We're starting a new series of air cylinders for people who build packaging and assembly machines, and I'd like you to design the first size. It pushes, pulls and clamps under air power in both directions, with a 100 mm stroke: never short, and no more than 2 mm over. On 6 bar it has to push 650 N and pull 550 N after friction. Some plants run at 10 bar, so I want the body shell to take 30 bar in a proof test. Expect -20 to +80 °C. The machine guides the load. A heavy case is 20 kg moving level at 0.5 m/s on 6 bar, with speed controls on the exhaust. It mustn't bang at either end. A fitter has to be able to tune each end separately from outside, under pressure, with no way for the adjuster to fly out.

It has to drop into mounts our customers already have. The two mounting faces are 205 mm apart, give or take 1. Each end takes four M5 screws on a 39.6 mm square and centres in a 35 H11 bore. The rod end is M12 x 1.25, 24 mm long, with its shoulder 30 mm ahead of the front mounting face when retracted. Air comes in through G1/4 fittings. Keep the section inside a 60 mm square, fittings aside, and the mass under 1.3 kg. These often sit against a machine wall, so fittings and adjusters must be reached from one side.

We'll make about 20,000 a year. We're a pneumatics maker, and the volume justifies proper tooling. The bar we stock is plain ground, nothing ready-coated, and assembly is by hand at the bench. Maintenance people must be able to change the seals with hand tools.

**Design reasoning**

**What 650 N and 550 N fix**

I allow 10% for seal friction. A 36 mm bore gives 611 N at 6 bar before friction, which is too little. A 40 mm bore gives 0.6 × 1,257 mm² = 754 N, or about 680 N in use. A 50 mm bore would run into the mounting pattern: the screws on a 39.6 mm square sit 28 mm from the axis, so the edge of an M6 hole there lies 25 mm out, with no wall left.

The rod must be thicker than its M12 end to give a shoulder, but a 20 mm rod leaves only 565 N of pull before friction. At 16 mm the pull is 0.6 × (1,257 − 201) = 633 N, about 570 N in use. At 10 bar the thrust is 1,257 N.

**Where the 205 mm goes**

A G1/4 fitting needs a flat about 20 mm across, so each cap is 23 mm thick. That leaves 159 mm of barrel. Each cap also has a spigot reaching 19 mm into the bore. The spigots centre the barrel, carry its O-rings and house the braking parts, which a 23 mm cap could not hold alone. Two spigots and 100 mm of stroke leave 21 mm for the piston. I make it 20 mm, so the travel is 101 mm. With a 20.4 mm piston, a cylinder with every part at its limit would fall 0.1 mm short.

**Closing the barrel**

A crimped body cannot be opened to change seals. Tie rods can, but slackening them at one end frees both caps. I use an extruded tube with four lobes, and four short bolts at each end.

The wall is 2.5 mm. At 30 bar the hoop stress is 3 × 40 / (2 × 2.5) = 24 MPa, low for 6063-T6. The section is about 670 mm², so the barrel weighs about 290 g. The same section in steel would weigh about 840 g and take the cylinder past 1.3 kg.

**Bolts that are also the mounting**

The customer's M5 screws want the same corners as the cap bolts. Moving the cap bolts to the sides does not work: a 45 mm tube in a 60 mm square leaves 7.5 mm, and an M6 thread with a 2.5 mm outer wall needs 8.5 mm. So each cap bolt has an M5 thread inside it, below its hex socket. The shank is 7 mm in diameter there, which leaves 1 mm of wall round the M5.

At 30 bar each bolt sees 3,770 / 4 = 942 N. Tightening to 5 Nm gives about 5 / (0.2 × 0.006) = 4.2 kN, so the joint stays shut. The heads sit in cut-away cap corners, 0.5 mm below the mounting face.

**Landing 20 kg**

The load carries ½ × 20 × 0.5² = 2.5 J, while the air keeps pushing. A rubber bumper cannot be tuned from outside, and an external damper does not fit the existing mounts. I trap exhaust air instead. An acetal sleeve on each side of the piston enters a lip seal in the cap 23.3 mm before the stop. The trapped air can then leave only through a 2 mm drilling and past an adjustable needle.

With the needle shut, 24.5 cm³ is squeezed to an estimated 4.3 cm³. From 3 bar of back pressure this absorbs 2.5 × 0.4 MPa × 24.5 cm³ × (5.7^0.4 − 1) = 25 J. The supply puts in 754 N × 23.3 mm = 17.6 J and the atmosphere 2 J, which leaves about 5 J for the load. Below about 2.2 bar of back pressure nothing is left, so the exhaust speed controls are part of the system.

On the return stroke the lip seal lifts off its seat and lets air past, so the piston starts without waiting for the needle.

The sleeves float, with 0.1 mm of radial play on their steps and 0.3 mm endwise, so they find the lip seal themselves. Trapped pressure pushes each sleeve onto a 45° bevel, which closes the path inside it.

**An adjuster that stays in**

The brass needle goes into its threaded retainer from below. Its 4.9 mm collar cannot pass the M4 thread. It travels 2 mm, or four turns, from its seat to the retainer's underside. An O-ring on the collar seals it and holds the setting by friction.

Port and needle share one milled flat. Their centres are 14.4 mm apart, so a 20 mm fitting seat just clears the needle's hole.

**A piston in 21 mm**

Two separate 5 mm lip seals, a 6 mm guide ring and four 2 mm lands would take 24 mm. One NBR moulding on a 4 mm steel disc provides both lips and the guide band in 14 mm. Two ribbed die-cast washers clamp the disc and overlap the lips, and they meet the cap spigots as the stops.

This suits a guided load only. The band is 6 mm wide, with 1.45 mm of rubber over the steel. With the rod out, 50 N across its tip puts about 50 × 153 / 54 = 140 N on the band.

**The rod and the front nose**

The rod is C45. We stock no coated bar, so it is turned, ground to 15.94 mm, then hard chromed to 16 f8. The spanner flats begin 0.5 mm outside the nose when retracted, so they never enter the wiper.

The nose is 34.85 mm in diameter, to enter the 35 H11 bore. It holds a 15 mm bush, the rod seal and a snap-in wiper that retains the seal.

**Making 20,000 a year**

- **Caps and piston washers:** die-cast in A380, with draft and cored pockets. The caps' spigots, bores and port flats are then machined.
- **Barrel:** the extrusion die forms the lobe holes at tapping size. The ends are faced and tapped, and the bore is honed and anodised.
- **Cap bolts:** cold-headed and hardened to class 8.8.
- **Sleeves and piston disc:** the sleeves are injection-moulded and the disc is stamped.
- **Cushion nut, needles and retainers:** turned from bar.
- **Bought:** O-rings, rod seal and wiper, cushion seals, bush, rod nut and label, all in catalogue sizes.

**Putting it together**

1. Press the bush into the front cap, then fit the rod seal and wiper.
2. Fit cushion seals, O-rings and needle sets to both caps.
3. Stack sleeve, washer, piston, washer and sleeve on the rod. Tighten the cushion nut to 15 Nm with thread lock.
4. Grease the piston and push it into the barrel.
5. Fit the caps and tighten the eight bolts crosswise.
6. Test for leaks, set the cushions, and add the rod nut and label.

**Check against the brief**

- **Push and pull:** to be tested. They are 754 and 633 N in theory, about 680 and 570 N with the friction allowance. The pull falls short if friction takes more than 13%.
- **Stroke:** met, 101.0 mm nominal and 100.3 to 101.7 mm at the limits. The barrel is held to 0.1 mm and each spigot to 0.05 mm, and the piston's three pieces can add 0.5 mm. With everything at its limit the stack is 0.7 mm.
- **30 bar proof:** barrel and bolts hold by calculation. The cast caps are to be tested.
- **-20 to +80 °C:** to be tested, above all the wiper's snap bead. At 10 bar the rod seal pushes on it with about 330 N.
- **20 kg at 0.5 m/s:** enough energy capacity from 3 bar of back pressure; to be tested. Strength against the trapped air is missed until the cast caps are worked out for it. The peak is estimated at 22 bar from 5 bar of back pressure, and at about 35 bar from 3 bar. That is above the proof pressure and puts about 2.3 kN on the rod. On a 10 bar supply the trapped air has 29.3 + 2 + 2.5 = 33.8 J to take. From 4.5 bar of back pressure it only just does, and peaks at about 5.5 × 5.7^1.4 − 1 = 62 bar, with 4.1 kN on the rod. At half as much again, 93 bar, the barrel's hoop stress is 9.3 × 40 / (2 × 2.5) = 74 MPa, still low for 6063-T6. Endwise the peak bears only on the 863 mm² ring round the sleeve, so caps, barrel and bolts must be proved at 1.5 × 62 × 863 / 1,257 = 64 bar. Each bolt then sees 6.4 × 1,257 / 4 = 2.0 kN, less than its 4.2 kN of tightening. The caps' ribs and spigots have still to be calculated for this load and proved on castings, and their walls may have to grow. The model below doesn't have this yet, and it holds up the release. The stops are metal on metal, so a start without back pressure will knock. The machine needs a soft start, which the brief doesn't promise, so this knock is unresolved until the buyer agrees to fit one.
- **Tuning and captive adjuster:** met at both ends.
- **Mounting faces, rod end and ports:** met in size, 205 ± 0.5 mm against ± 1, M12 x 1.25 with its shoulder 30 mm out, and G1/4. The screw square is 39.6 mm, and nose and rear boss, 34.85 mm at most, enter 35 H11. The M5 threads start 4.5 mm below the mounting face, so screws must reach past that. Whether the screws in customers' present mounts do is still open: we must ask their length, and supply longer ones where they fall short.
- **Section:** met, 54 mm, or 54.5 mm with a needle fully open.
- **Mass:** met, about 1.1 kg.
- **Access from one side:** met. Fittings wider than 20 mm will overhang the adjuster's hole.
- **Seal changes by hand:** met, except for the needle O-rings. These need a hollow 5 mm key with under 0.5 mm of wall, which has yet to be designed, tried against the thread lock and supplied with the seals. The thread lock on the cap bolts, cushion nut and needle retainers may need some warming.

design.py (build123d, millimetres) builds the pieces and their assembly, and ends with product, the parts list, where each made piece names the folder of its shop programs. Its other words: bodies: what moves as one, the first standing still; joins: how the copies of a body hold; joints: a tree, each at 0 in the pose drawn; holds_by: the pair that keeps a setting, or hand, or load; stops: copies that meet at the end of a range; order: each copy with the way it comes from, and how far; show: about six seconds of the product at work; comes_out: pulls right out; part_of: the larger machine; yearly: how many are made in a year; spec: the ratings, loads, sizes and flows of such a product; tolerances: datums, sizes and fits that matter, by piece.

FILE: design.py
"""Double-acting profile air cylinder with adjustable cushions, bore 40, stroke 100, drawn retracted."""
from math import hypot, pi, radians, tan

from build123d import *


BORE, STROKE, BODY_L = 40, 100, 205
WORK_BAR, MOST_BAR = 6, 10
NEEDLE_NM = 0.5  # the most that a key may put on a cushion needle
DRILL_POINT, EDGE, SMALL_EDGE = 118, 0.4, 0.2

# Caps: z = 0 is the face on the barrel, the spigot points to -z, the port to +y
CAP, CAP_T, CAP_R, CAP_DRAFT = 54, 23, 7, 1
PORT_FACE = 26.5  # the draft is milled off this side, to seat the fittings
BOLT_SQUARE, BOLT_HOLE = 39.6, 7.5  # this series' CETOP RP 43P mounts: 4 x M5 on a 56 circle; ISO 15552 mounts (38, M6) don't fit
NOTCH_AT, NOTCH_DEPTH, CORE_DRAFT, CAST_R = 13, 8, 1.5, 0.5
POCKET_W, POCKET_IN, POCKET_OUT = 20, 18.1, 24.5
POCKET_DEPTH, PORT_POCKET_DEPTH, NEEDLE_POCKET_DEPTH, PORT_BOSS_X = 21, 3.5, 11.5, -4
NOSE_D, NOSE_L, NOSE_R = 34.85, 21, 1  # 35 d11, for a mounting's 35 H11 bore
BOSS_L = 4  # the rear cap's locating boss
SPIGOT_D, SPIGOT_L, SPIGOT_END_D, SPIGOT_LEAD = BORE - 0.08, 19, 38, 2
CAP_RING_ID, CAP_RING_CORD, CAP_GROOVE_D, CAP_GROOVE_W, CAP_GROOVE_Z = 37, 1.5, 37.7, 2.1, -4.5
WELL_D, WELL_Z = 24, 18  # the bore that a cushion sleeve enters, close round it to back the cushion seal
HOLLOW_D, HOLLOW_DRAFT = 22, 2.5  # cores out the rear cap beyond its well
RELIEF_W, RELIEF_IN, RELIEF_DEPTH = 6, 20.7, 12  # cores out the diagonal ribs, under the barrel's lobes
MOUTH_D, MOUTH_L, CUSHION_GROOVE_D, CUSHION_GROOVE_W = 26, 2, 30, 7  # for a 22 x 30 x 7 cushion seal
GLAND_D, GLAND_DEPTH, BEAD_D, BEAD_W, BEAD_DEPTH = 26, 11.2, 28.6, 2.4, 3  # recess for rod seal and wiper
BUSH_STOP_D, BUSH_STOP_L = 17, 0.8  # the shoulder that the bush is pressed against
PORT_X, PORT_Z = 4.5, 10.5
PORT_D, PORT_PITCH, PORT_THREAD_L, PORT_DRILL, PORT_DRILL_L, PORT_CSK = 13.157, 1.337, 12.5, 11.8, 22, 13.6  # G1/4, ISO 228, on a flat of 20
NEEDLE_X, NEEDLE_Z, RETAINER_CSK = -9, 5.5, 8.6
RETAINER_M, RETAINER_PITCH, RETAINER_L, RETAINER_TAP_L, RETAINER_DRILL = 8, 0.75, 7, 5.85, 7.25
CHAMBER_D, CHAMBER_L, CHAMBER_LEAD, REAM_STOCK, REAM_SHORT = 5, 13.3, 0.7, 0.2, 0.5
SEAT_D, SEAT_L = 2, 25
BYPASS_D, BYPASS_R, BYPASS_ANGLE = 2, 15.3, 122  # cushion air to the needle, midway between the well and the O-ring groove
SLOT_W, SLOT_DEPTH, BYPASS_MOUTH_L = 3, 2.5, 9.5  # the bypass starts beside the cushion seal, outside its seat

# Barrel
BARREL_D = 45
LOBE_D, NECK_W, LOBE_STEP, ROOT_R, STEP_R = 11, 9.4, 1, 1.5, 0.5
LOBE_HOLE, LOBE_THREAD_L, BORE_LEAD, LEAD_ANGLE = 5, 18, 1.2, 30

# Cap bolt: z = 0 under the head
HEAD_D, HEAD_H, HEAD_R, BOLT_KEY, BOLT_KEY_L, BOLT_CSK = 11, 7.5, 0.6, 6.1, 4, 7.2
SHANK_D, SHANK_L, SHANK_CONE, BOLT_M, BOLT_L, BOLT_THREAD_L, BOLT_BLANK = 7, 10, 2.5, 6, 30, 16, 5.35
MOUNT_M, MOUNT_L, MOUNT_DRILL, MOUNT_DRILL_L = 5, 13, 4.2, 15  # M5 for feet, flange or pivot

# Rod: z = 0 at the shoulder that the piston bears on
ROD, ROD_D = 16, 15.94  # ground under size: 16 f8 once chromed
ROD_OUT = 30  # the outer shoulder ahead of the front face
ROD_M, ROD_PITCH, ROD_THREAD_L, ROD_TIP = 12, 1.25, 24, 1.5  # M12 x 1.25, for an ISO 8140 fork or ISO 8139 eye
ROD_RELIEF_D, ROD_RELIEF_W, ROD_LEAD, ROD_LEAD_D = 10.2, 2.5, 1.5, 14.8
FLATS, FLATS_L, FLATS_R, ROD_TURN = 13, 6, 2.5, 8
STEM_M, STEM_PITCH, STEM_THREAD_L, STEM_OUT, STEM_TIP, CENTRE_L = 8, 1.25, 14.5, 13, 0.8, 2
PILOT, PILOT_D, PILOT_L, PILOT_LEAD = 9, 8.98, 16, 1  # centres the piston, whose beads pass over the thread untouched
STEP_D, STEP_L = 14, 4  # its bevel traps the cushion sleeve, on rod and cushion nut alike
NUT_AF, NUT_H = 17, 6

# Piston: a rubber band, close over a steel core, guides it; this series has no wear ring, magnet or bumper
CORE_D, CORE_T, KEY_HOLE_D, KEY_HOLE_R, KEY_HOLES = 37, 4, 4, 12.5, 3
BAND_D, BAND_W, LIP_D, LIP_T, SEAL_W, SKIN_T, SKIN_D, RIM_D = 39.9, 6, 41.2, 1.2, 14, 1, 20.6, 34  # 0.4 of the lips' grip is for the rubber's shrinkage
STEM_BEAD_D, STEM_BEAD_H, STEM_BEAD_ROOT, STEM_BEAD_CSK = 8.4, 1.2, 12, 13
WASHER_D, WASHER_T, WASHER_HOLE, WASHER_RIM, WASHER_DRAFT = 36, 8, 9.1, 2, 3
HUB_D, HUB_L, WAIST_D, WAIST_L = 20, 1.5, 33, 4.5
DISH_IN, DISH_OUT, DISH_FLOOR, DISH_DEPTH, RIB_T, RIBS = 18, 29, 24, 4, 2, 4
SLEEVE_D, SLEEVE_L, SLEEVE_NOSE, SLEEVE_TIP_D, SLEEVE_PLAY, SLEEVE_END_PLAY, SLEEVE_DRAFT = 22.4, 29, 3, 19, 0.1, 0.3, 0.5
CUSHION_NUT_D, CUSHION_NUT_L, CUSHION_KEY, CUSHION_KEY_L, CUSHION_PILOT, CUSHION_PILOT_L = 15.8, 22, 8.1, 6, 8.2, 7

# Cushion needle: z = 0 on top of its collar
NEEDLE_M, NEEDLE_PITCH, NEEDLE_KEY, NEEDLE_KEY_L, NEEDLE_PILOT, NEEDLE_PILOT_L = 4, 0.5, 2.05, 2.2, 2.1, 3
NEEDLE_TRAVEL = 1  # each way from the middle setting
NEEDLE_RELIEF_D, NEEDLE_RELIEF_W, COLLAR_D, COLLAR_L = 3.2, 1.2, 4.9, 3.6
NEEDLE_RING_ID, NEEDLE_RING_CORD, NEEDLE_GROOVE_D, NEEDLE_GROOVE_W, NEEDLE_GROOVE_Z = 3, 1.2, 3.1, 1.6, -2
CONE_D, CONE_TIP_D, CONE_ANGLE = 2.7, 1.2, 15

# Needle retainer: a hollow screw, recessed round the needle's head
RECESS_D = 6.2
RETAINER_THREAD_L, RETAINER_FOOT_D = 4.7, 7  # its foot seats on the floor of the tapped hole
RETAINER_KEY, RETAINER_KEY_L, RETAINER_PILOT, RETAINER_PILOT_L = 5.05, 2, 5.1, 2.5  # for a hollow key that passes over the needle

# Bought
BUSH_D, BUSH_L = 18, 15  # for an 18 H7 seat
ROD_SEAL_H, WIPER_H, WIPER_SUNK, WIPER_LIP, LIP_GRIP = 5, 5.2, 0.8, 1.2, 0.5  # lips are drawn free, LIP_GRIP into what they seal on
CUSHION_SEAL_ID, CUSHION_SEAL_H, VENTS, VENT_W, VENT_DEPTH = 22, 6.5, 8, 5, 0.8
LABEL_L, LABEL_W, LABEL_R, LABEL_T, LABEL_AT = 48, 16, 2, 0.1, 1.5

BOLT_R = hypot(BOLT_SQUARE, BOLT_SQUARE) / 2
NOSE_END = CAP_T + NOSE_L
BUSH_STOP_Z = NOSE_END - GLAND_DEPTH - BUSH_STOP_L
CUSHION_SEAT = MOUTH_L + CUSHION_GROOVE_W - SPIGOT_L
PISTON_W = 2 * WASHER_T + CORE_T
BARREL_L = BODY_L - 2 * CAP_T
TRAVEL = BARREL_L - 2 * SPIGOT_L - PISTON_W  # 1 over the stroke, which no cylinder of a lot may fall short of: the parts' limits add up to 0.7
STEM_L = PISTON_W + STEM_OUT
ROD_L = TRAVEL + SPIGOT_L + CAP_T + ROD_OUT
SLEEVE_STEP = STEP_L + SLEEVE_PLAY - SLEEVE_END_PLAY
NEEDLE_TOP = RETAINER_L + NEEDLE_TRAVEL
RETAINER_LEAD = (RETAINER_M - RETAINER_FOOT_D) / 2
BYPASS = Vector(BYPASS_R, 0).rotate(Axis.Z, BYPASS_ANGLE)
BYPASS_L = SPIGOT_L + NEEDLE_Z - BYPASS_D


def point(d):
    """Height of a drill's point."""
    return d / 2 / tan(radians(DRILL_POINT / 2))


def bevel_end(d):
    """Where the step's 45 degree bevel reaches diameter d."""
    return STEP_L + (d - STEP_D) / 2


SEAT_DEPTH = CHAMBER_L + REAM_SHORT + point(CHAMBER_D - REAM_STOCK - SEAT_D)
CONE_L = (CONE_D - CONE_TIP_D) / 2 / tan(radians(CONE_ANGLE))
NEEDLE_TIP = SEAT_DEPTH - NEEDLE_TOP - NEEDLE_TRAVEL + (SEAT_D - CONE_TIP_D) / 2 / tan(radians(CONE_ANGLE))


def section(*corners):
    """Half section for a revolve about z, from (diameter, z) corners."""
    with BuildSketch(Plane.XZ) as half:
        Polygon(*[(d / 2, z) for d, z in corners], align=None)
    return half.sketch.face()


def drilled(d, depth):
    """A drilled hole under z = 0, with its point."""
    with BuildPart() as hole:
        revolve(section((0, 0), (d, 0), (d, -depth), (0, -depth - point(d))), Axis.Z)
    return hole.part


def rims(part, d, z):
    """The round edges of that diameter at that height."""
    return [e for e in part.edges().filter_by(GeomType.CIRCLE) if abs(2 * e.radius - d) < 0.01 and abs(e.arc_center.Z - z) < 0.01]


def make_cap_block():
    """The square of both caps as cast: corners cut away for the bolt heads, four cored pockets."""
    with BuildPart() as cores:
        with BuildSketch(Plane.XY.offset(CAP_T)):
            with GridLocations(CAP, CAP, 2, 2):
                RectangleRounded(CAP - 2 * NOTCH_AT, CAP - 2 * NOTCH_AT, BOLT_SQUARE / 2 - NOTCH_AT)
        extrude(amount=-NOTCH_DEPTH, taper=CORE_DRAFT)
        with BuildSketch(Plane.XY.offset(CAP_T), mode=Mode.PRIVATE) as pockets:
            Rectangle(POCKET_W, 2 * POCKET_OUT)
            Rectangle(2 * POCKET_OUT, POCKET_W)
            Circle(POCKET_IN, mode=Mode.SUBTRACT)
        *deep, by_port = pockets.sketch.faces().sort_by(Axis.Y)
        extrude(deep, amount=-POCKET_DEPTH, taper=CORE_DRAFT)
        extrude(by_port, amount=-NEEDLE_POCKET_DEPTH, taper=CORE_DRAFT)
        with BuildSketch(Plane.XY.offset(CAP_T - PORT_POCKET_DEPTH)):  # metal left round the port
            with Locations((PORT_BOSS_X, POCKET_OUT / 2)):
                Rectangle(POCKET_W / 2 - PORT_BOSS_X + 1, POCKET_OUT, align=Align.MIN)
        extrude(amount=-NEEDLE_POCKET_DEPTH, taper=-CORE_DRAFT, mode=Mode.SUBTRACT)
        fillet(cores.edges().filter_by(lambda e: e.center().Z < CAP_T - 0.1), CAST_R)
    with BuildPart() as block:
        with BuildSketch():
            RectangleRounded(CAP, CAP, CAP_R)
        extrude(amount=CAP_T, taper=CAP_DRAFT)
        add(cores.part, mode=Mode.SUBTRACT)
    return block.part


def make_reliefs():
    """Cored from the barrel's side, beside each bolt hole."""
    with BuildPart() as cores:
        with BuildSketch():
            with PolarLocations((RELIEF_IN + RELIEF_W / 2 + BOLT_R) / 2, 4, 45):
                SlotCenterToCenter(BOLT_R - RELIEF_IN - RELIEF_W / 2, RELIEF_W)
        extrude(amount=RELIEF_DEPTH, taper=CORE_DRAFT)
        fillet(cores.edges().group_by(Axis.Z)[-1], CAST_R)
    return cores.part


def make_cap(boss_l):
    """All that the two caps share."""
    with BuildPart() as cap:
        add(make_cap_block())
        split(bisect_by=Plane.XZ.offset(-PORT_FACE))
        with BuildSketch(Plane.XY.offset(CAP_T)):
            Circle(NOSE_D / 2)
        extrude(amount=boss_l)
        fillet(rims(cap, NOSE_D, CAP_T + boss_l), NOSE_R)
        # spigot with its O-ring groove
        revolve(section((0, 0), (SPIGOT_D, 0), (SPIGOT_D, SPIGOT_LEAD - SPIGOT_L), (SPIGOT_END_D, -SPIGOT_L), (0, -SPIGOT_L)), Axis.Z)
        with BuildSketch(Plane.XY.offset(CAP_GROOVE_Z)):
            Circle(BORE / 2)
            Circle(CAP_GROOVE_D / 2, mode=Mode.SUBTRACT)
        extrude(amount=CAP_GROOVE_W / 2, both=True, mode=Mode.SUBTRACT)
        # mouth, cushion seal groove and well
        groove = MOUTH_L - SPIGOT_L
        revolve(section((0, -SPIGOT_L), (MOUTH_D + 2 * EDGE, -SPIGOT_L), (MOUTH_D, EDGE - SPIGOT_L), (MOUTH_D, groove), (CUSHION_GROOVE_D, groove),
                        (CUSHION_GROOVE_D, CUSHION_SEAT), (WELL_D, CUSHION_SEAT), (WELL_D, WELL_Z), (0, WELL_Z)), Axis.Z, mode=Mode.SUBTRACT)
        chamfer(rims(cap, WELL_D, CUSHION_SEAT), SMALL_EDGE)
        add(make_reliefs(), mode=Mode.SUBTRACT)
        with Locations((0, 0, CAP_T)), GridLocations(BOLT_SQUARE, BOLT_SQUARE, 2, 2):
            Hole(BOLT_HOLE / 2)
        # port
        with Locations(Location((PORT_X, PORT_FACE, PORT_Z), (-90, 0, 0))):
            CounterSinkHole(PORT_D / 2, PORT_CSK / 2, PORT_THREAD_L, 90)
            add(drilled(PORT_DRILL, PORT_DRILL_L), mode=Mode.SUBTRACT)
        # retainer thread, needle chamber and needle seat
        with Locations(Location((NEEDLE_X, PORT_FACE, NEEDLE_Z), (-90, 0, 0))):
            CounterSinkHole(RETAINER_M / 2, RETAINER_CSK / 2, RETAINER_TAP_L, 90)
            CounterBoreHole(CHAMBER_D / 2, RETAINER_DRILL / 2, RETAINER_L, CHAMBER_L)
            add([drilled(CHAMBER_D - REAM_STOCK, CHAMBER_L + REAM_SHORT), drilled(SEAT_D, SEAT_L)], mode=Mode.SUBTRACT)
            with Locations((0, 0, -RETAINER_L)):  # lead-in for the needle's O-ring
                CounterSinkHole(CHAMBER_D / 2, CHAMBER_D / 2 + CHAMBER_LEAD * tan(radians(LEAD_ANGLE)), 2 * CHAMBER_LEAD, 2 * LEAD_ANGLE)
        # bypass, and the slot that keeps it open under the piston
        with Locations(Location((BYPASS.X, BYPASS.Y, -SPIGOT_L), (180, 0, 0))):
            Hole(SLOT_W / 2, BYPASS_MOUTH_L)
            add(drilled(BYPASS_D, BYPASS_L), mode=Mode.SUBTRACT)
        with BuildSketch(Plane.XY.offset(-SPIGOT_L)):
            Rectangle(BORE / 2, SLOT_W, rotation=BYPASS_ANGLE, align=(Align.MIN, Align.CENTER))
        extrude(amount=SLOT_DEPTH, mode=Mode.SUBTRACT)
    return cap.part


def make_rear_hollow():
    with BuildPart() as core:
        with BuildSketch(Plane.XY.offset(WELL_Z)):
            Circle(HOLLOW_D / 2)
        extrude(amount=CAP_T - WELL_Z, taper=HOLLOW_DRAFT)
        fillet(core.edges().group_by(Axis.Z)[-1], CAST_R)
    return core.part


def make_rear_cap():
    with BuildPart() as cap:
        add(make_cap(BOSS_L))
        add(make_rear_hollow(), mode=Mode.SUBTRACT)
    return cap.part


def make_front_cap():
    with BuildPart() as cap:
        add(make_cap(NOSE_L))
        with Locations((0, 0, NOSE_END)):
            CounterBoreHole(BUSH_STOP_D / 2, GLAND_D / 2, GLAND_DEPTH, GLAND_DEPTH + BUSH_STOP_L)
        with Locations((0, 0, BUSH_STOP_Z - BUSH_L / 2)):
            Cylinder(BUSH_D / 2, BUSH_L, mode=Mode.SUBTRACT)
        chamfer(rims(cap, GLAND_D, NOSE_END) + rims(cap, BUSH_D, WELL_Z), EDGE)
        with Locations((0, 0, NOSE_END - BEAD_DEPTH - BEAD_W / 2)):  # the wiper's bead snaps in here
            Cylinder(BEAD_D / 2, BEAD_W, mode=Mode.SUBTRACT)
    return cap.part


def barrel_profile():
    """Outline of the extrusion: a tube, and four round lobes for the cap bolts, each on a narrower neck."""
    with BuildSketch() as lobe:
        with BuildLine():
            side = Polyline((0, NECK_W / 2), (BOLT_R - LOBE_STEP, NECK_W / 2), (BOLT_R, LOBE_D / 2))
            mirror(side, Plane.XZ)
            ThreePointArc((BOLT_R, LOBE_D / 2), (BOLT_R + LOBE_D / 2, 0), (BOLT_R, -LOBE_D / 2))
            Line((0, NECK_W / 2), (0, -NECK_W / 2))
        make_face()
        fillet(lobe.vertices().filter_by_position(Axis.X, 1, BOLT_R + 1), STEP_R)
    with BuildSketch() as profile:
        Circle(BARREL_D / 2)
        with PolarLocations(0, 4, 45):
            add(lobe.sketch)
        fillet(profile.vertices().filter_by(lambda v: hypot(v.X, v.Y) < BARREL_D / 2 + 0.01 and abs(v.Y) > 1), ROOT_R)
    return profile.sketch


def make_barrel():
    with BuildPart() as barrel:
        extrude(barrel_profile(), BARREL_L)
        for end in (Plane.XY.offset(BARREL_L), Plane.XY.rotated((180, 0, 0))):
            with Locations(end):
                CounterSinkHole(BORE / 2, BORE / 2 + BORE_LEAD * tan(radians(LEAD_ANGLE)), BARREL_L, 2 * LEAD_ANGLE)
                with GridLocations(BOLT_SQUARE, BOLT_SQUARE, 2, 2):
                    Hole(LOBE_HOLE / 2, BARREL_L)
                    CounterSinkHole(BOLT_M / 2, BOLT_M / 2 + SMALL_EDGE, LOBE_THREAD_L, 2 * LEAD_ANGLE)
    return barrel.part


def make_cap_bolt():
    with BuildPart() as bolt:
        revolve(section((0, HEAD_H), (HEAD_D, HEAD_H), (HEAD_D, 0), (SHANK_D, 0), (SHANK_D, -SHANK_L), (BOLT_BLANK, -SHANK_L - SHANK_CONE),
                        (BOLT_BLANK, BOLT_THREAD_L - BOLT_L), (BOLT_M, BOLT_THREAD_L - BOLT_L), (BOLT_M, -BOLT_L), (0, -BOLT_L)), Axis.Z)
        fillet(rims(bolt, HEAD_D, HEAD_H), HEAD_R)
        fillet(rims(bolt, SHANK_D, 0) + rims(bolt, HEAD_D, 0), SMALL_EDGE)
        chamfer(rims(bolt, BOLT_M, -BOLT_L), HEAD_R)
        with BuildSketch(Plane.XY.offset(HEAD_H)):
            RegularPolygon(BOLT_KEY / 2, 6, major_radius=False)
        extrude(amount=-BOLT_KEY_L, mode=Mode.SUBTRACT)
        with Locations((0, 0, HEAD_H)):
            CounterSinkHole(MOUNT_M / 2, BOLT_CSK / 2, MOUNT_L, 90)
            add(drilled(MOUNT_DRILL, MOUNT_DRILL_L), mode=Mode.SUBTRACT)
    return bolt.part


def make_rod():
    tip, centre = ROD_L + ROD_THREAD_L, 2 * CENTRE_L * tan(radians(30))
    with BuildPart() as rod:
        revolve(section((0, CENTRE_L - STEM_L), (centre, -STEM_L), (STEM_M, -STEM_L), (STEM_M, -PILOT_L - PILOT_LEAD), (PILOT_D, -PILOT_L),
                        (PILOT_D, 0), (STEP_D, 0), (STEP_D, STEP_L), (ROD_D, bevel_end(ROD_D)),
                        (ROD_D, ROD_L - ROD_LEAD), (ROD_LEAD_D, ROD_L), (ROD_RELIEF_D, ROD_L), (ROD_RELIEF_D, ROD_L + ROD_RELIEF_W),
                        (ROD_M, ROD_L + ROD_RELIEF_W), (ROD_M, tip), (0, tip)), Axis.Z)
        fillet(rims(rod, PILOT_D, 0), EDGE)
        chamfer(rims(rod, STEM_M, -STEM_L), STEM_TIP)
        chamfer(rims(rod, ROD_M, tip), ROD_TIP)
        with BuildSketch(Plane.YZ):
            with Locations((0, ROD_L)), GridLocations(FLATS + ROD_D, 0, 2, 1):
                RectangleRounded(ROD_D, 2 * (FLATS_L + FLATS_R), FLATS_R)
        extrude(amount=ROD_D, both=True, mode=Mode.SUBTRACT)
    return rod.part


def make_piston_core():
    """Its bore fits the rod's pilot; three holes key the rubber, and a slot from one feeds the beads that seal on the pilot."""
    with BuildPart() as core:
        with BuildSketch():
            Circle(CORE_D / 2)
            Circle(PILOT / 2, mode=Mode.SUBTRACT)
            with PolarLocations(KEY_HOLE_R, KEY_HOLES):
                Circle(KEY_HOLE_D / 2, mode=Mode.SUBTRACT)
            Rectangle(KEY_HOLE_R, KEY_HOLE_D, align=(Align.MIN, Align.CENTER), mode=Mode.SUBTRACT)
        extrude(amount=CORE_T / 2, both=True)
    return core.part


def piston_seal_half():
    """(diameter, z) from the core's bore over one bead, face and lip to the guide band."""
    face, skin, end = CORE_T / 2, CORE_T / 2 + SKIN_T, SEAL_W / 2
    bead = face + STEM_BEAD_H
    return [(PILOT, face), (STEM_BEAD_D, bead - EDGE), (STEM_BEAD_D + EDGE, bead), (STEM_BEAD_ROOT - 2 * STEM_BEAD_H, bead), (STEM_BEAD_ROOT, face),
            (SKIN_D, face), (SKIN_D + SKIN_T, skin), (RIM_D, skin), (RIM_D + 2 * SKIN_T, skin + SKIN_T),
            (LIP_D - 2 * LIP_T - 1, end), (LIP_D - 1, end), (LIP_D, end - 0.8), (BAND_D - 0.8, BAND_W / 2 + 0.6), (BAND_D, BAND_W / 2)]


def make_piston_seal():
    half = piston_seal_half()
    with BuildPart() as seal:
        revolve(section(*half, *[(d, -z) for d, z in reversed(half)]), Axis.Z)
        add(make_piston_core(), mode=Mode.SUBTRACT)
    return seal.part


def make_piston_washer():
    """z = 0 lies on the core; the ribbed face meets the cap."""
    lean = 2 * tan(radians(WASHER_DRAFT))
    with BuildPart() as dish:
        revolve(section((DISH_IN, WASHER_T), (DISH_IN + lean * DISH_DEPTH, WASHER_T - DISH_DEPTH), (DISH_FLOOR, WASHER_T - DISH_DEPTH), (DISH_OUT, WASHER_T)), Axis.Z)
        with BuildSketch(Plane.XY.offset(WASHER_T)):
            with PolarLocations(WASHER_D / 3, RIBS):
                Rectangle(WASHER_D / 3, RIB_T)
        extrude(amount=-DISH_DEPTH, taper=-WASHER_DRAFT, mode=Mode.SUBTRACT)
        fillet(dish.edges().filter_by(lambda e: e.center().Z < WASHER_T - 0.1), CAST_R)
    with BuildPart() as washer:
        revolve(section((WASHER_HOLE, 0), (HUB_D, 0), (HUB_D + HUB_L, HUB_L), (WAIST_D - lean * (WAIST_L - HUB_L), HUB_L), (WAIST_D, WAIST_L),
                        (WASHER_D - lean * WASHER_RIM, WASHER_T - WASHER_RIM), (WASHER_D, WASHER_T), (WASHER_HOLE, WASHER_T)), Axis.Z)
        add(dish.part, mode=Mode.SUBTRACT)
        chamfer(rims(washer, WASHER_HOLE, 0), (STEM_BEAD_CSK - WASHER_HOLE) / 2)  # holds the piston seal's bead
        chamfer(rims(washer, WASHER_HOLE, WASHER_T), EDGE)
    return washer.part


def make_cushion_sleeve():
    """z = 0 lies on the piston washer; the cushion's pressure seats its bevel, so that no air passes inside it."""
    eye, bore = STEP_D + 2 * SLEEVE_PLAY, ROD + 2 * SLEEVE_PLAY
    lean, seat, body = 2 * tan(radians(SLEEVE_DRAFT)), bevel_end(bore) - SLEEVE_END_PLAY, SLEEVE_L - SLEEVE_NOSE
    with BuildPart() as sleeve:
        revolve(section((eye + lean * SLEEVE_STEP, 0), (SLEEVE_D, 0), (SLEEVE_D - lean * body, body), (SLEEVE_TIP_D, SLEEVE_L),
                        (bore + lean * (SLEEVE_L - seat), SLEEVE_L), (bore, seat), (eye, SLEEVE_STEP)), Axis.Z)
    return sleeve.part


def make_cushion_nut():
    """z = 0 lies on the piston washer."""
    with BuildPart() as nut:
        revolve(section((STEM_M, 0), (STEP_D, 0), (STEP_D, STEP_L), (CUSHION_NUT_D, bevel_end(CUSHION_NUT_D)),
                        (CUSHION_NUT_D, CUSHION_NUT_L), (STEM_M, CUSHION_NUT_L)), Axis.Z)
        chamfer(rims(nut, CUSHION_NUT_D, CUSHION_NUT_L) + rims(nut, STEM_M, 0), EDGE)
        with Locations((0, 0, CUSHION_NUT_L)):
            add(drilled(CUSHION_PILOT, CUSHION_PILOT_L), mode=Mode.SUBTRACT)
        with BuildSketch(Plane.XY.offset(CUSHION_NUT_L)):
            RegularPolygon(CUSHION_KEY / 2, 6, major_radius=False)
        extrude(amount=-CUSHION_KEY_L, mode=Mode.SUBTRACT)
    return nut.part


def make_needle():
    upper, lower = NEEDLE_GROOVE_Z + NEEDLE_GROOVE_W / 2, NEEDLE_GROOVE_Z - NEEDLE_GROOVE_W / 2
    with BuildPart() as needle:
        revolve(section((0, NEEDLE_TOP), (NEEDLE_M, NEEDLE_TOP), (NEEDLE_M, NEEDLE_RELIEF_W), (NEEDLE_RELIEF_D, NEEDLE_RELIEF_W), (NEEDLE_RELIEF_D, 0),
                        (COLLAR_D, 0), (COLLAR_D, upper), (NEEDLE_GROOVE_D, upper), (NEEDLE_GROOVE_D, lower), (COLLAR_D, lower),
                        (COLLAR_D, -COLLAR_L), (CONE_D, -COLLAR_L), (CONE_D, CONE_L - NEEDLE_TIP), (CONE_TIP_D, -NEEDLE_TIP), (0, -NEEDLE_TIP)), Axis.Z)
        chamfer(rims(needle, NEEDLE_M, NEEDLE_TOP), EDGE)
        chamfer(rims(needle, COLLAR_D, -COLLAR_L), SMALL_EDGE)
        with Locations((0, 0, NEEDLE_TOP)):
            add(drilled(NEEDLE_PILOT, NEEDLE_PILOT_L), mode=Mode.SUBTRACT)
        with BuildSketch(Plane.XY.offset(NEEDLE_TOP)):
            RegularPolygon(NEEDLE_KEY / 2, 6, major_radius=False)
        extrude(amount=-NEEDLE_KEY_L, mode=Mode.SUBTRACT)
    return needle.part


def make_retainer():
    """z = 0 is flush with the cap."""
    with BuildPart() as retainer:
        revolve(section((0, 0), (RETAINER_M, 0), (RETAINER_M, RETAINER_LEAD - RETAINER_THREAD_L), (RETAINER_FOOT_D, -RETAINER_THREAD_L),
                        (RETAINER_FOOT_D, -RETAINER_L), (0, -RETAINER_L)), Axis.Z)
        chamfer(rims(retainer, RETAINER_M, 0), SMALL_EDGE)
        CounterSinkHole(NEEDLE_M / 2, RECESS_D / 2, RETAINER_L, 90)
        add(drilled(RETAINER_PILOT, RETAINER_PILOT_L), mode=Mode.SUBTRACT)
        with BuildSketch():
            RegularPolygon(RETAINER_KEY / 2, 6, major_radius=False)
        extrude(amount=-RETAINER_KEY_L, mode=Mode.SUBTRACT)
    return retainer.part


def make_o_ring(bore, cord):
    with BuildPart() as ring:
        Torus((bore + cord) / 2, cord / 2)
    return ring.part


def make_cushion_seal():
    """z = 0 seats on the groove's wall; lifted off it, the seal lets air round its notched rim."""
    d, big, h = CUSHION_SEAL_ID, CUSHION_GROOVE_D, CUSHION_SEAL_H
    with BuildPart() as seal:
        revolve(section((d + 1, 0), (big - 2, 0), (big, -1), (big, -h), (d + 4.5, -h), (d + 3.5, -h / 2), (d + 1.4, 0.5 - h), (d - 0.4, 0.5 - h),
                        (d - 2 * LIP_GRIP, 1.2 - h), (d + 1, -2)), Axis.Z)
        with Locations((0, 0, -h)), PolarLocations(big / 2, VENTS):
            Box(2 * VENT_DEPTH, VENT_W, 2 * h, mode=Mode.SUBTRACT)
            Box(VENT_W, VENT_W, h / 2, mode=Mode.SUBTRACT)
    return seal.part


def make_rod_seal():
    """z = 0 is the heel; the lips point to -z, toward the pressure."""
    d, big, h = ROD, GLAND_D, ROD_SEAL_H
    with BuildPart() as seal:
        revolve(section((d + 0.4, 0), (big - 0.2, 0), (big - 0.2, -h / 2), (big + 2 * LIP_GRIP, 0.8 - h), (big, -h), (big - 2.2, -h), ((d + big) / 2, -h / 2),
                        (d + 2.2, -h), (d, -h), (d - 2 * LIP_GRIP, 0.8 - h), (d + 0.4, -h / 2)), Axis.Z)
    return seal.part


def make_wiper():
    """A stiff retaining ring: z = 0 backs the rod seal, the bead's square flank bears in the nose's groove, the lip points outward."""
    d, big, h = ROD, GLAND_D, WIPER_H
    bead = h + WIPER_SUNK - BEAD_DEPTH
    with BuildPart() as wiper:
        revolve(section((d + 0.3, 0), (big, 0), (big, bead - BEAD_W), (BEAD_D - 0.2, bead - 0.8), (BEAD_D - 0.2, bead), (big, bead), (big, h), (d + 4.5, h),
                        (d + 3.5, h - WIPER_LIP), (d + 2.2, h - WIPER_LIP), (d + 1, h), (d - LIP_GRIP, h), (d + 0.3, h - WIPER_LIP)), Axis.Z)
    return wiper.part


def make_guide_bush():
    with BuildPart() as bush:
        with BuildSketch():
            Circle(BUSH_D / 2)
            Circle(ROD / 2, mode=Mode.SUBTRACT)
        extrude(amount=BUSH_L)
        chamfer(bush.edges().filter_by(GeomType.CIRCLE), SMALL_EDGE)
    return bush.part


def make_rod_nut():
    with BuildPart() as nut:
        with BuildSketch():
            RegularPolygon(NUT_AF / 2, 6, major_radius=False)
        extrude(amount=NUT_H)
        rise = 2 * tan(radians(30))
        revolve(section((ROD_M + 1, 0), (NUT_AF - 0.5, 0), (NUT_AF + 3.5, rise), (NUT_AF + 3.5, NUT_H - rise), (NUT_AF - 0.5, NUT_H), (ROD_M + 1, NUT_H),
                        (ROD_M, NUT_H - 0.5), (ROD_M, 0.5)), Axis.Z, mode=Mode.INTERSECT)
    return nut.part


def make_label():
    with BuildPart() as label:
        with BuildSketch():
            Circle(BARREL_D / 2 + LABEL_T)
            Circle(BARREL_D / 2, mode=Mode.SUBTRACT)
        extrude(amount=LABEL_L)
        with BuildSketch(Plane.XZ):
            RectangleRounded(LABEL_W, LABEL_L, LABEL_R, align=(Align.CENTER, Align.MIN))
        extrude(amount=-BARREL_D, mode=Mode.INTERSECT)
    return label.part


AXIS_Z = CAP / 2
FRONT_X = CAP_T + BARREL_L
PISTON_X = CAP_T + SPIGOT_L  # the piston's rear face
SHOULDER_X = PISTON_X + PISTON_W


def ahead(x):
    """On the axis, z toward the rod's end, y up."""
    return Location(Plane((x, 0, AXIS_Z), x_dir=(0, 1, 0), z_dir=(1, 0, 0)))


def astern(x):
    return ahead(x) * Rot(0, 180, 0)


FRONT, REAR = ahead(FRONT_X), astern(CAP_T)
ENDS = (FRONT, REAR)
NEEDLES = [end * Location((NEEDLE_X, PORT_FACE, NEEDLE_Z), (-90, 0, 0)) for end in ENDS]

if __name__ == "__main__":
    bolt, washer, sleeve, needle, retainer = make_cap_bolt(), make_piston_washer(), make_cushion_sleeve(), make_needle(), make_retainer()
    cap_ring, needle_ring, cushion_seal = make_o_ring(CAP_RING_ID, CAP_RING_CORD), make_o_ring(NEEDLE_RING_ID, NEEDLE_RING_CORD), make_cushion_seal()
    gland = FRONT * Pos(Z=NOSE_END - WIPER_SUNK - WIPER_H)
    piston = ahead(PISTON_X + PISTON_W / 2)
    assembly = Compound(children=[
        ahead(CAP_T) * make_barrel(),  # Barrel-1
        FRONT * make_front_cap(),  # Front cap-1
        REAR * make_rear_cap(),  # Rear cap-1
        *[end * corner * Pos(Z=CAP_T - NOTCH_DEPTH) * bolt for end in ENDS for corner in GridLocations(BOLT_SQUARE, BOLT_SQUARE, 2, 2)],  # Cap bolt
        *[end * Pos(Z=CAP_GROOVE_Z) * cap_ring for end in ENDS],  # Cap O-ring
        *[end * Pos(Z=CUSHION_SEAT) * cushion_seal for end in ENDS],  # Cushion seal
        *[place * retainer for place in NEEDLES],  # Needle retainer
        *[place * Pos(Z=-NEEDLE_TOP) * needle for place in NEEDLES],  # Cushion needle
        *[place * Pos(Z=NEEDLE_GROOVE_Z - NEEDLE_TOP) * needle_ring for place in NEEDLES],  # Needle O-ring
        FRONT * Pos(Z=BUSH_STOP_Z - BUSH_L) * make_guide_bush(),  # Guide bush-1
        gland * make_rod_seal(),  # Rod seal-1
        gland * make_wiper(),  # Wiper-1
        ahead(SHOULDER_X) * Rot(Z=ROD_TURN) * make_rod(),  # Rod-1
        ahead(SHOULDER_X + ROD_L) * Rot(Z=ROD_TURN) * make_rod_nut(),  # Rod nut-1
        piston * make_piston_core(),  # Piston core-1
        piston * make_piston_seal(),  # Piston seal-1
        ahead(SHOULDER_X - WASHER_T) * washer,  # Piston washer-1
        astern(PISTON_X + WASHER_T) * washer,  # Piston washer-2
        ahead(SHOULDER_X) * sleeve,  # Cushion sleeve-1
        astern(PISTON_X) * sleeve,  # Cushion sleeve-2
        astern(PISTON_X) * make_cushion_nut(),  # Cushion nut-1
        ahead(CAP_T + LABEL_AT) * make_label(),  # Label-1
    ])


def put(*copies, way, travel):
    return {"put": list(copies), "from": way, "travel": travel}


def thread(male, d, pitch, start, end):
    return {"male": male, "d": d, "pitch": pitch, "from": [0, 0, start], "to": [0, 0, end]}


def thrust(bar):
    return bar / 10 * pi * BORE**2 / 4


def cap_steps(n):
    """Seals and the needle set go into the front (1) or rear (2) cap."""
    inward = [-1 if n == 1 else 1, 0, 0]
    return [put(f"Cushion seal-{n}", way=inward, travel=15), put(f"Cap O-ring-{n}", way=inward, travel=20),
            {"group": f"needle set {n}", "steps": [{"put": [f"Cushion needle-{n}"]}, put(f"Needle O-ring-{n}", way=DOWN, travel=12),
                                                   put(f"Needle retainer-{n}", way=UP, travel=10)]},
            put(f"@needle set {n}", way=UP, travel=25)]  # needle open, retainer to 2 Nm, with thread lock


OUT, BACK, UP, DOWN = [1, 0, 0], [-1, 0, 0], [0, 0, 1], [0, 0, -1]
NEEDLE_TURNS = 360 * NEEDLE_TRAVEL / NEEDLE_PITCH
SEAL_LIFT = CUSHION_GROOVE_W - CUSHION_SEAL_H
PORTS = [(end * Pos(PORT_X, PORT_FACE - 2, PORT_Z)).position for end in ENDS]
CHAMBERS = [(end * Pos(0, (BORE + WASHER_D) / 4, -SPIGOT_L - 1)).position for end in ENDS]
CAP_THREADS = [{"male": False, "d": d, "pitch": pitch, "from": [x, PORT_FACE, z], "to": [x, PORT_FACE - depth, z]}
               for d, pitch, x, z, depth in ((PORT_D, PORT_PITCH, PORT_X, PORT_Z, PORT_THREAD_L), (RETAINER_M, RETAINER_PITCH, NEEDLE_X, NEEDLE_Z, RETAINER_TAP_L))]
CAP_DATUMS = [[0, -(BORE + BARREL_D) / 4, 0], [0, -SPIGOT_D / 2, -1]]  # the face on the barrel, the spigot
CAP_FITS = [{"at": [0, -SPIGOT_D / 2, -1], "size": "h8"},
            {"at": [0, -CAP_GROOVE_D / 2, CAP_GROOVE_Z], "size": "h9", "ra": 1.6},
            {"at": [0, -(MOUTH_D + SPIGOT_END_D) / 4, -SPIGOT_L], "place": 0.05},
            {"at": [0, -CUSHION_GROOVE_D / 2, CUSHION_SEAT - CUSHION_GROOVE_W / 2], "size": "H11", "ra": 1.6},
            {"at": [0, -NOSE_D / 2, CAP_T + 1], "size": "h10"},
            {"at": [NEEDLE_X + CHAMBER_D / 2, PORT_FACE - NEEDLE_TOP + NEEDLE_GROOVE_Z, NEEDLE_Z], "size": "H7", "ra": 0.8}]

product = {
    "name": "Profile air cylinder 40 x 100, double-acting, cushioned",
    "yearly": 20000,
    "part_of": "packaging or assembly machine",
    "pieces": {
        "Barrel": {"folder": "barrel", "material": "aluminium 6063-T6", "finish": "#e2e2e2 anodised aluminium",
                   "threads": [{"male": False, "d": BOLT_M, "pitch": 1, "from": [x, y, z], "to": [x, y, abs(z - LOBE_THREAD_L)]}
                               for x in (-BOLT_SQUARE / 2, BOLT_SQUARE / 2) for y in (-BOLT_SQUARE / 2, BOLT_SQUARE / 2) for z in (0, BARREL_L)]},
        "Front cap": {"folder": "front_cap", "material": "aluminium A380", "finish": "#c4c3ca paint", "threads": CAP_THREADS},
        "Rear cap": {"folder": "rear_cap", "material": "aluminium A380", "finish": "#c4c3ca paint", "threads": CAP_THREADS},
        "Cap bolt": {"folder": "cap_bolt", "material": "bolt steel 23MnB4", "finish": "zinc steel", "threads": [thread(True, BOLT_M, 1, -BOLT_L, BOLT_THREAD_L - BOLT_L)]},
        "Rod": {"folder": "rod", "material": "steel C45", "finish": "chrome",
                "threads": [thread(True, STEM_M, STEM_PITCH, -STEM_L, STEM_THREAD_L - STEM_L), thread(True, ROD_M, ROD_PITCH, ROD_L + ROD_RELIEF_W, ROD_L + ROD_THREAD_L)]},
        "Piston core": {"folder": "piston_core", "material": "mild steel S235", "finish": "#3c3c3e phosphated steel"},
        "Piston seal": {"folder": "piston_seal", "material": "rubber NBR", "finish": "black rubber"},
        "Piston washer": {"folder": "piston_washer", "material": "aluminium A380", "finish": "aluminium"},
        "Cushion sleeve": {"folder": "cushion_sleeve", "material": "acetal (POM)", "finish": "white plastic"},
        "Cushion nut": {"folder": "cushion_nut", "material": "free-cutting steel 11SMnPb30", "finish": "zinc steel",
                        "threads": [thread(False, STEM_M, STEM_PITCH, 0, CUSHION_NUT_L - CUSHION_KEY_L)]},
        "Cushion needle": {"folder": "cushion_needle", "material": "brass C360", "finish": "brass", "threads": [thread(True, NEEDLE_M, NEEDLE_PITCH, NEEDLE_RELIEF_W, NEEDLE_TOP)]},
        "Needle retainer": {"folder": "needle_retainer", "material": "stainless steel 303", "finish": "stainless steel",
                            "threads": [thread(True, RETAINER_M, RETAINER_PITCH, 0, -RETAINER_THREAD_L), thread(False, NEEDLE_M, NEEDLE_PITCH, -RETAINER_PILOT_L, -RETAINER_L)]},
        "Cap O-ring": {"bought": "ORING 37x1.5", "material": "rubber NBR"},
        "Needle O-ring": {"bought": "ORING 3x1.2", "material": "rubber NBR"},
        "Cushion seal": {"bought": "pneumatic cushion seal 22 x 30 x 7, polyurethane", "material": "rubber PU", "finish": "blue rubber", "grams": 1.4},
        "Rod seal": {"bought": "pneumatic rod seal 16 x 26 x 5, polyurethane u-cup, 16 bar, sold in a set with its wiper", "material": "rubber PU", "finish": "blue rubber", "grams": 1.6},
        "Wiper": {"bought": "snap-in rod wiper 16 x 26 x 5.2, polyester elastomer 63 Shore D, the retaining ring of the rod seal set", "material": "TPE", "finish": "#55545c rubber", "grams": 2.3},
        "Guide bush": {"bought": "wrapped composite bush 16 x 18 x 15", "material": "mild steel strip with sintered bronze and PTFE lining", "finish": "tin-plated steel", "grams": 6},
        "Rod nut": {"bought": "thin hexagon rod nut M12 x 1.25, 17 across flats, zinc plated", "material": "steel", "finish": "zinc steel", "grams": 7, "threads": [thread(False, ROD_M, ROD_PITCH, 0, NUT_H)]},
        "Label": {"bought": "blank self-adhesive polyester label 48 x 16", "material": "PET", "finish": "#efefef plastic", "grams": 0.1},
    },
    "bodies": {
        "barrel": ["Barrel-1"],
        # the sleeves have SLEEVE_END_PLAY on their steps and are free to turn there
        "rod": ["Rod-1", "Piston core-1", "Piston seal-1", "Piston washer-1", "Piston washer-2", "Cushion sleeve-1", "Cushion sleeve-2", "Cushion nut-1"],
        "front needle": ["Cushion needle-1", "Needle O-ring-1"],
        "rear needle": ["Cushion needle-2", "Needle O-ring-2"],
        "front cushion seal": ["Cushion seal-1"],
        "rear cushion seal": ["Cushion seal-2"],
        "rod nut": ["Rod nut-1"],
    },
    # the bush is sold a few hundredths over its seat, and is drawn as pressed in
    "joins": [["Piston seal-1", "Piston core-1", "overmould"], ["Guide bush-1", "Front cap-1", "press"], ["Wiper-1", "Front cap-1", "snap"], ["Label-1", "Barrel-1", "glue"]],
    "joints": [
        # only air holds the rod along its stroke, and only seal friction against turning
        {"name": "stroke", "type": "turn-slide", "on": "barrel", "moves": "rod", "at": [FRONT_X + CAP_T, 0, AXIS_Z], "axis": OUT, "range": [0, TRAVEL], "holds_by": "load"},
        *[{"name": f"{end} cushion", "type": "screw", "on": "barrel", "moves": f"{end} needle", "at": place.position, "axis": UP, "pitch": NEEDLE_PITCH,
           "range": [-NEEDLE_TURNS, NEEDLE_TURNS], "holds_by": [f"Needle O-ring-{n}", f"{end.title()} cap-1"]} for n, end, place in zip((1, 2), ("front", "rear"), NEEDLES)],
        # air from the port lifts a cushion seal off its seat, and reaches the piston without passing the needle
        *[{"name": f"{end} check", "type": "slide", "on": "barrel", "moves": f"{end} cushion seal", "at": place.position, "axis": way, "range": [0, SEAL_LIFT],
           "holds_by": "load"} for end, place, way in zip(("front", "rear"), ENDS, (BACK, OUT))],
        # the nut runs free until it is locked against the machine's fork or eye
        {"name": "lock nut", "type": "screw", "on": "rod", "moves": "rod nut", "at": [SHOULDER_X + ROD_L, 0, AXIS_Z], "axis": OUT, "pitch": ROD_PITCH,
         "range": [0, 360 * ROD_THREAD_L / ROD_PITCH], "comes_out": True},
    ],
    "stops": [
        {"joint": "stroke.slide", "at": 0, "between": ["Piston washer-2", "Rear cap-1"]},
        {"joint": "stroke.slide", "at": TRAVEL, "between": ["Piston washer-1", "Front cap-1"]},
        {"joint": "front cushion", "at": -NEEDLE_TURNS, "between": ["Cushion needle-1", "Front cap-1"]},
        {"joint": "front cushion", "at": NEEDLE_TURNS, "between": ["Cushion needle-1", "Needle retainer-1"]},
        {"joint": "rear cushion", "at": -NEEDLE_TURNS, "between": ["Cushion needle-2", "Rear cap-1"]},
        {"joint": "rear cushion", "at": NEEDLE_TURNS, "between": ["Cushion needle-2", "Needle retainer-2"]},
        *[{"joint": f"{end} check", "at": at, "between": [f"Cushion seal-{n}", f"{end.title()} cap-1"]} for n, end in ((1, "front"), (2, "rear")) for at in (0, SEAL_LIFT)],
        {"joint": "lock nut", "at": 0, "between": ["Rod nut-1", "Rod-1"]},
    ],
    "order": [
        {"put": ["Barrel-1"]},
        {"group": "piston rod", "steps": [
            {"put": ["Rod-1"]},
            put("Cushion sleeve-1", way=BACK, travel=70),
            put("Piston washer-1", way=BACK, travel=45),
            {"group": "piston", "steps": [{"put": ["Piston core-1"]}, put("Piston seal-1", way=BACK, travel=12)]},  # moulded on the core, not pushed on
            put("@piston", way=BACK, travel=40),
            put("Piston washer-2", way=BACK, travel=30),
            put("Cushion sleeve-2", way=BACK, travel=20),
            put("Cushion nut-1", way=BACK, travel=30)]},  # 15 Nm, with thread lock
        put("@piston rod", way=OUT, travel=175),
        {"group": "front end", "steps": [{"put": ["Front cap-1"]}, put("Guide bush-1", way=BACK, travel=55), put("Rod seal-1", way=OUT, travel=15),
                                         put("Wiper-1", way=OUT, travel=10), *cap_steps(1)]},
        put("@front end", way=OUT, travel=100),
        {"group": "rear end", "steps": [{"put": ["Rear cap-1"]}, *cap_steps(2)]},
        put("@rear end", way=BACK, travel=35),
        put(*[f"Cap bolt-{n}" for n in (1, 2, 3, 4)], way=OUT, travel=45),  # all eight crosswise to 5 Nm, with thread lock
        put(*[f"Cap bolt-{n}" for n in (5, 6, 7, 8)], way=BACK, travel=45),
        put("Rod nut-1", way=OUT, travel=30),
        put("Label-1", way=UP, travel=15),
    ],
    "show": [
        {"move": {"stroke.slide": TRAVEL - 20}, "seconds": 1}, {"move": {"stroke.slide": TRAVEL}, "seconds": 0.8},
        {"move": {"front cushion": -360, "rear cushion": -360}, "seconds": 1.2},
        {"move": {"stroke.slide": 20}, "seconds": 1}, {"move": {"stroke.slide": 0}, "seconds": 1.2},
        {"move": {"front cushion": 0, "rear cushion": 0}, "seconds": 0.8},
    ],
    "tolerances": {
        "Barrel": {"general": "ISO 2768-mK", "datums": [[0, (BORE + BARREL_D) / 4, 0], [0, BORE / 2, BARREL_L / 2]], "features": [
            {"at": [0, BORE / 2, BARREL_L / 2], "size": "H8", "ra": 0.4}, {"at": [0, (BORE + BARREL_D) / 4, BARREL_L], "place": 0.1}]},
        "Front cap": {"general": "ISO 2768-mK", "datums": CAP_DATUMS, "features": [
            *CAP_FITS, {"at": [0, BUSH_D / 2, BUSH_STOP_Z - BUSH_L / 2], "size": "H7", "position": 0.04, "ra": 0.8},
            {"at": [0, GLAND_D / 2, NOSE_END - GLAND_DEPTH + ROD_SEAL_H / 2], "size": "H10", "ra": 1.6}]},
        "Rear cap": {"general": "ISO 2768-mK", "datums": CAP_DATUMS, "features": CAP_FITS},
        "Rod": {"general": "ISO 2768-mK", "datums": [[0, ROD_D / 2, ROD_L / 2], [0, (PILOT + STEP_D) / 4, 0]],
                "features": [{"at": [0, ROD_D / 2, ROD_L / 2], "size": "h7", "ra": 0.4}, {"at": [0, PILOT_D / 2, -PISTON_W / 2], "size": "h8"}]},
        "Piston core": {"general": "ISO 2768-mK", "features": [{"at": [0, PILOT / 2, 0], "size": "H8"}]},
        "Cushion needle": {"general": "ISO 2768-fH"},
        "Needle retainer": {"general": "ISO 2768-fH"},
    },
    "spec": {
        "size": [BOSS_L + SHOULDER_X + ROD_L + ROD_THREAD_L, CAP, CAP], "grams": 1100, "celsius": [-20, 80],
        "mates": [["Front cap-1", "G1/4 port"], ["Rear cap-1", "G1/4 port"], ["Rod-1", "rod thread M12x1.25"],
                  ["Front cap-1", "PCD 56"], ["Rear cap-1", "PCD 56"], ["Cap bolt-1", "M5"], ["Cap bolt-5", "M5"],
                  ["Front cap-1", "CETOP RP 43P front face, bore 40"], ["Rear cap-1", "CETOP RP 43P rear face, bore 40"]],
        "work": [{"drive": "stroke.slide", "by": "fluid", "out": "stroke.slide", "travel": STROKE, "newtons": round(thrust(WORK_BAR)), "rated": round(thrust(WORK_BAR))}],
        "loads": [{"in": "Barrel-1", "bar": MOST_BAR}, {"joint": "stroke.slide", "newtons": round(thrust(MOST_BAR))},
                  {"joint": "front cushion", "newton_metres": NEEDLE_NM}, {"joint": "rear cushion", "newton_metres": NEEDLE_NM}],
        "flows": [
            {"of": "air", "bar": MOST_BAR, "in": PORTS[0], "out": CHAMBERS[0], "open": {"stroke.slide": STROKE / 2}, "shut": {"stroke.slide": TRAVEL, "front cushion": -NEEDLE_TURNS}, "bore": 5},
            {"of": "air", "bar": MOST_BAR, "in": PORTS[1], "out": CHAMBERS[1], "open": {"stroke.slide": STROKE / 2}, "shut": {"stroke.slide": 0, "rear cushion": -NEEDLE_TURNS}, "bore": 5},
            {"of": "air", "bar": MOST_BAR, "in": CHAMBERS[0], "out": PORTS[0], "open": {"stroke.slide": TRAVEL, "front cushion": NEEDLE_TURNS}, "shut": {"stroke.slide": TRAVEL, "front cushion": -NEEDLE_TURNS}},
            {"of": "air", "bar": MOST_BAR, "in": CHAMBERS[1], "out": PORTS[1], "open": {"rear cushion": NEEDLE_TURNS}, "shut": {"rear cushion": -NEEDLE_TURNS}},
            {"of": "air", "bar": MOST_BAR, "in": PORTS[0], "out": CHAMBERS[0], "open": {"stroke.slide": TRAVEL, "front cushion": -NEEDLE_TURNS, "front check": SEAL_LIFT}},
            {"of": "air", "bar": MOST_BAR, "in": PORTS[1], "out": CHAMBERS[1], "open": {"rear cushion": -NEEDLE_TURNS, "rear check": SEAL_LIFT}},
        ],
    },
}
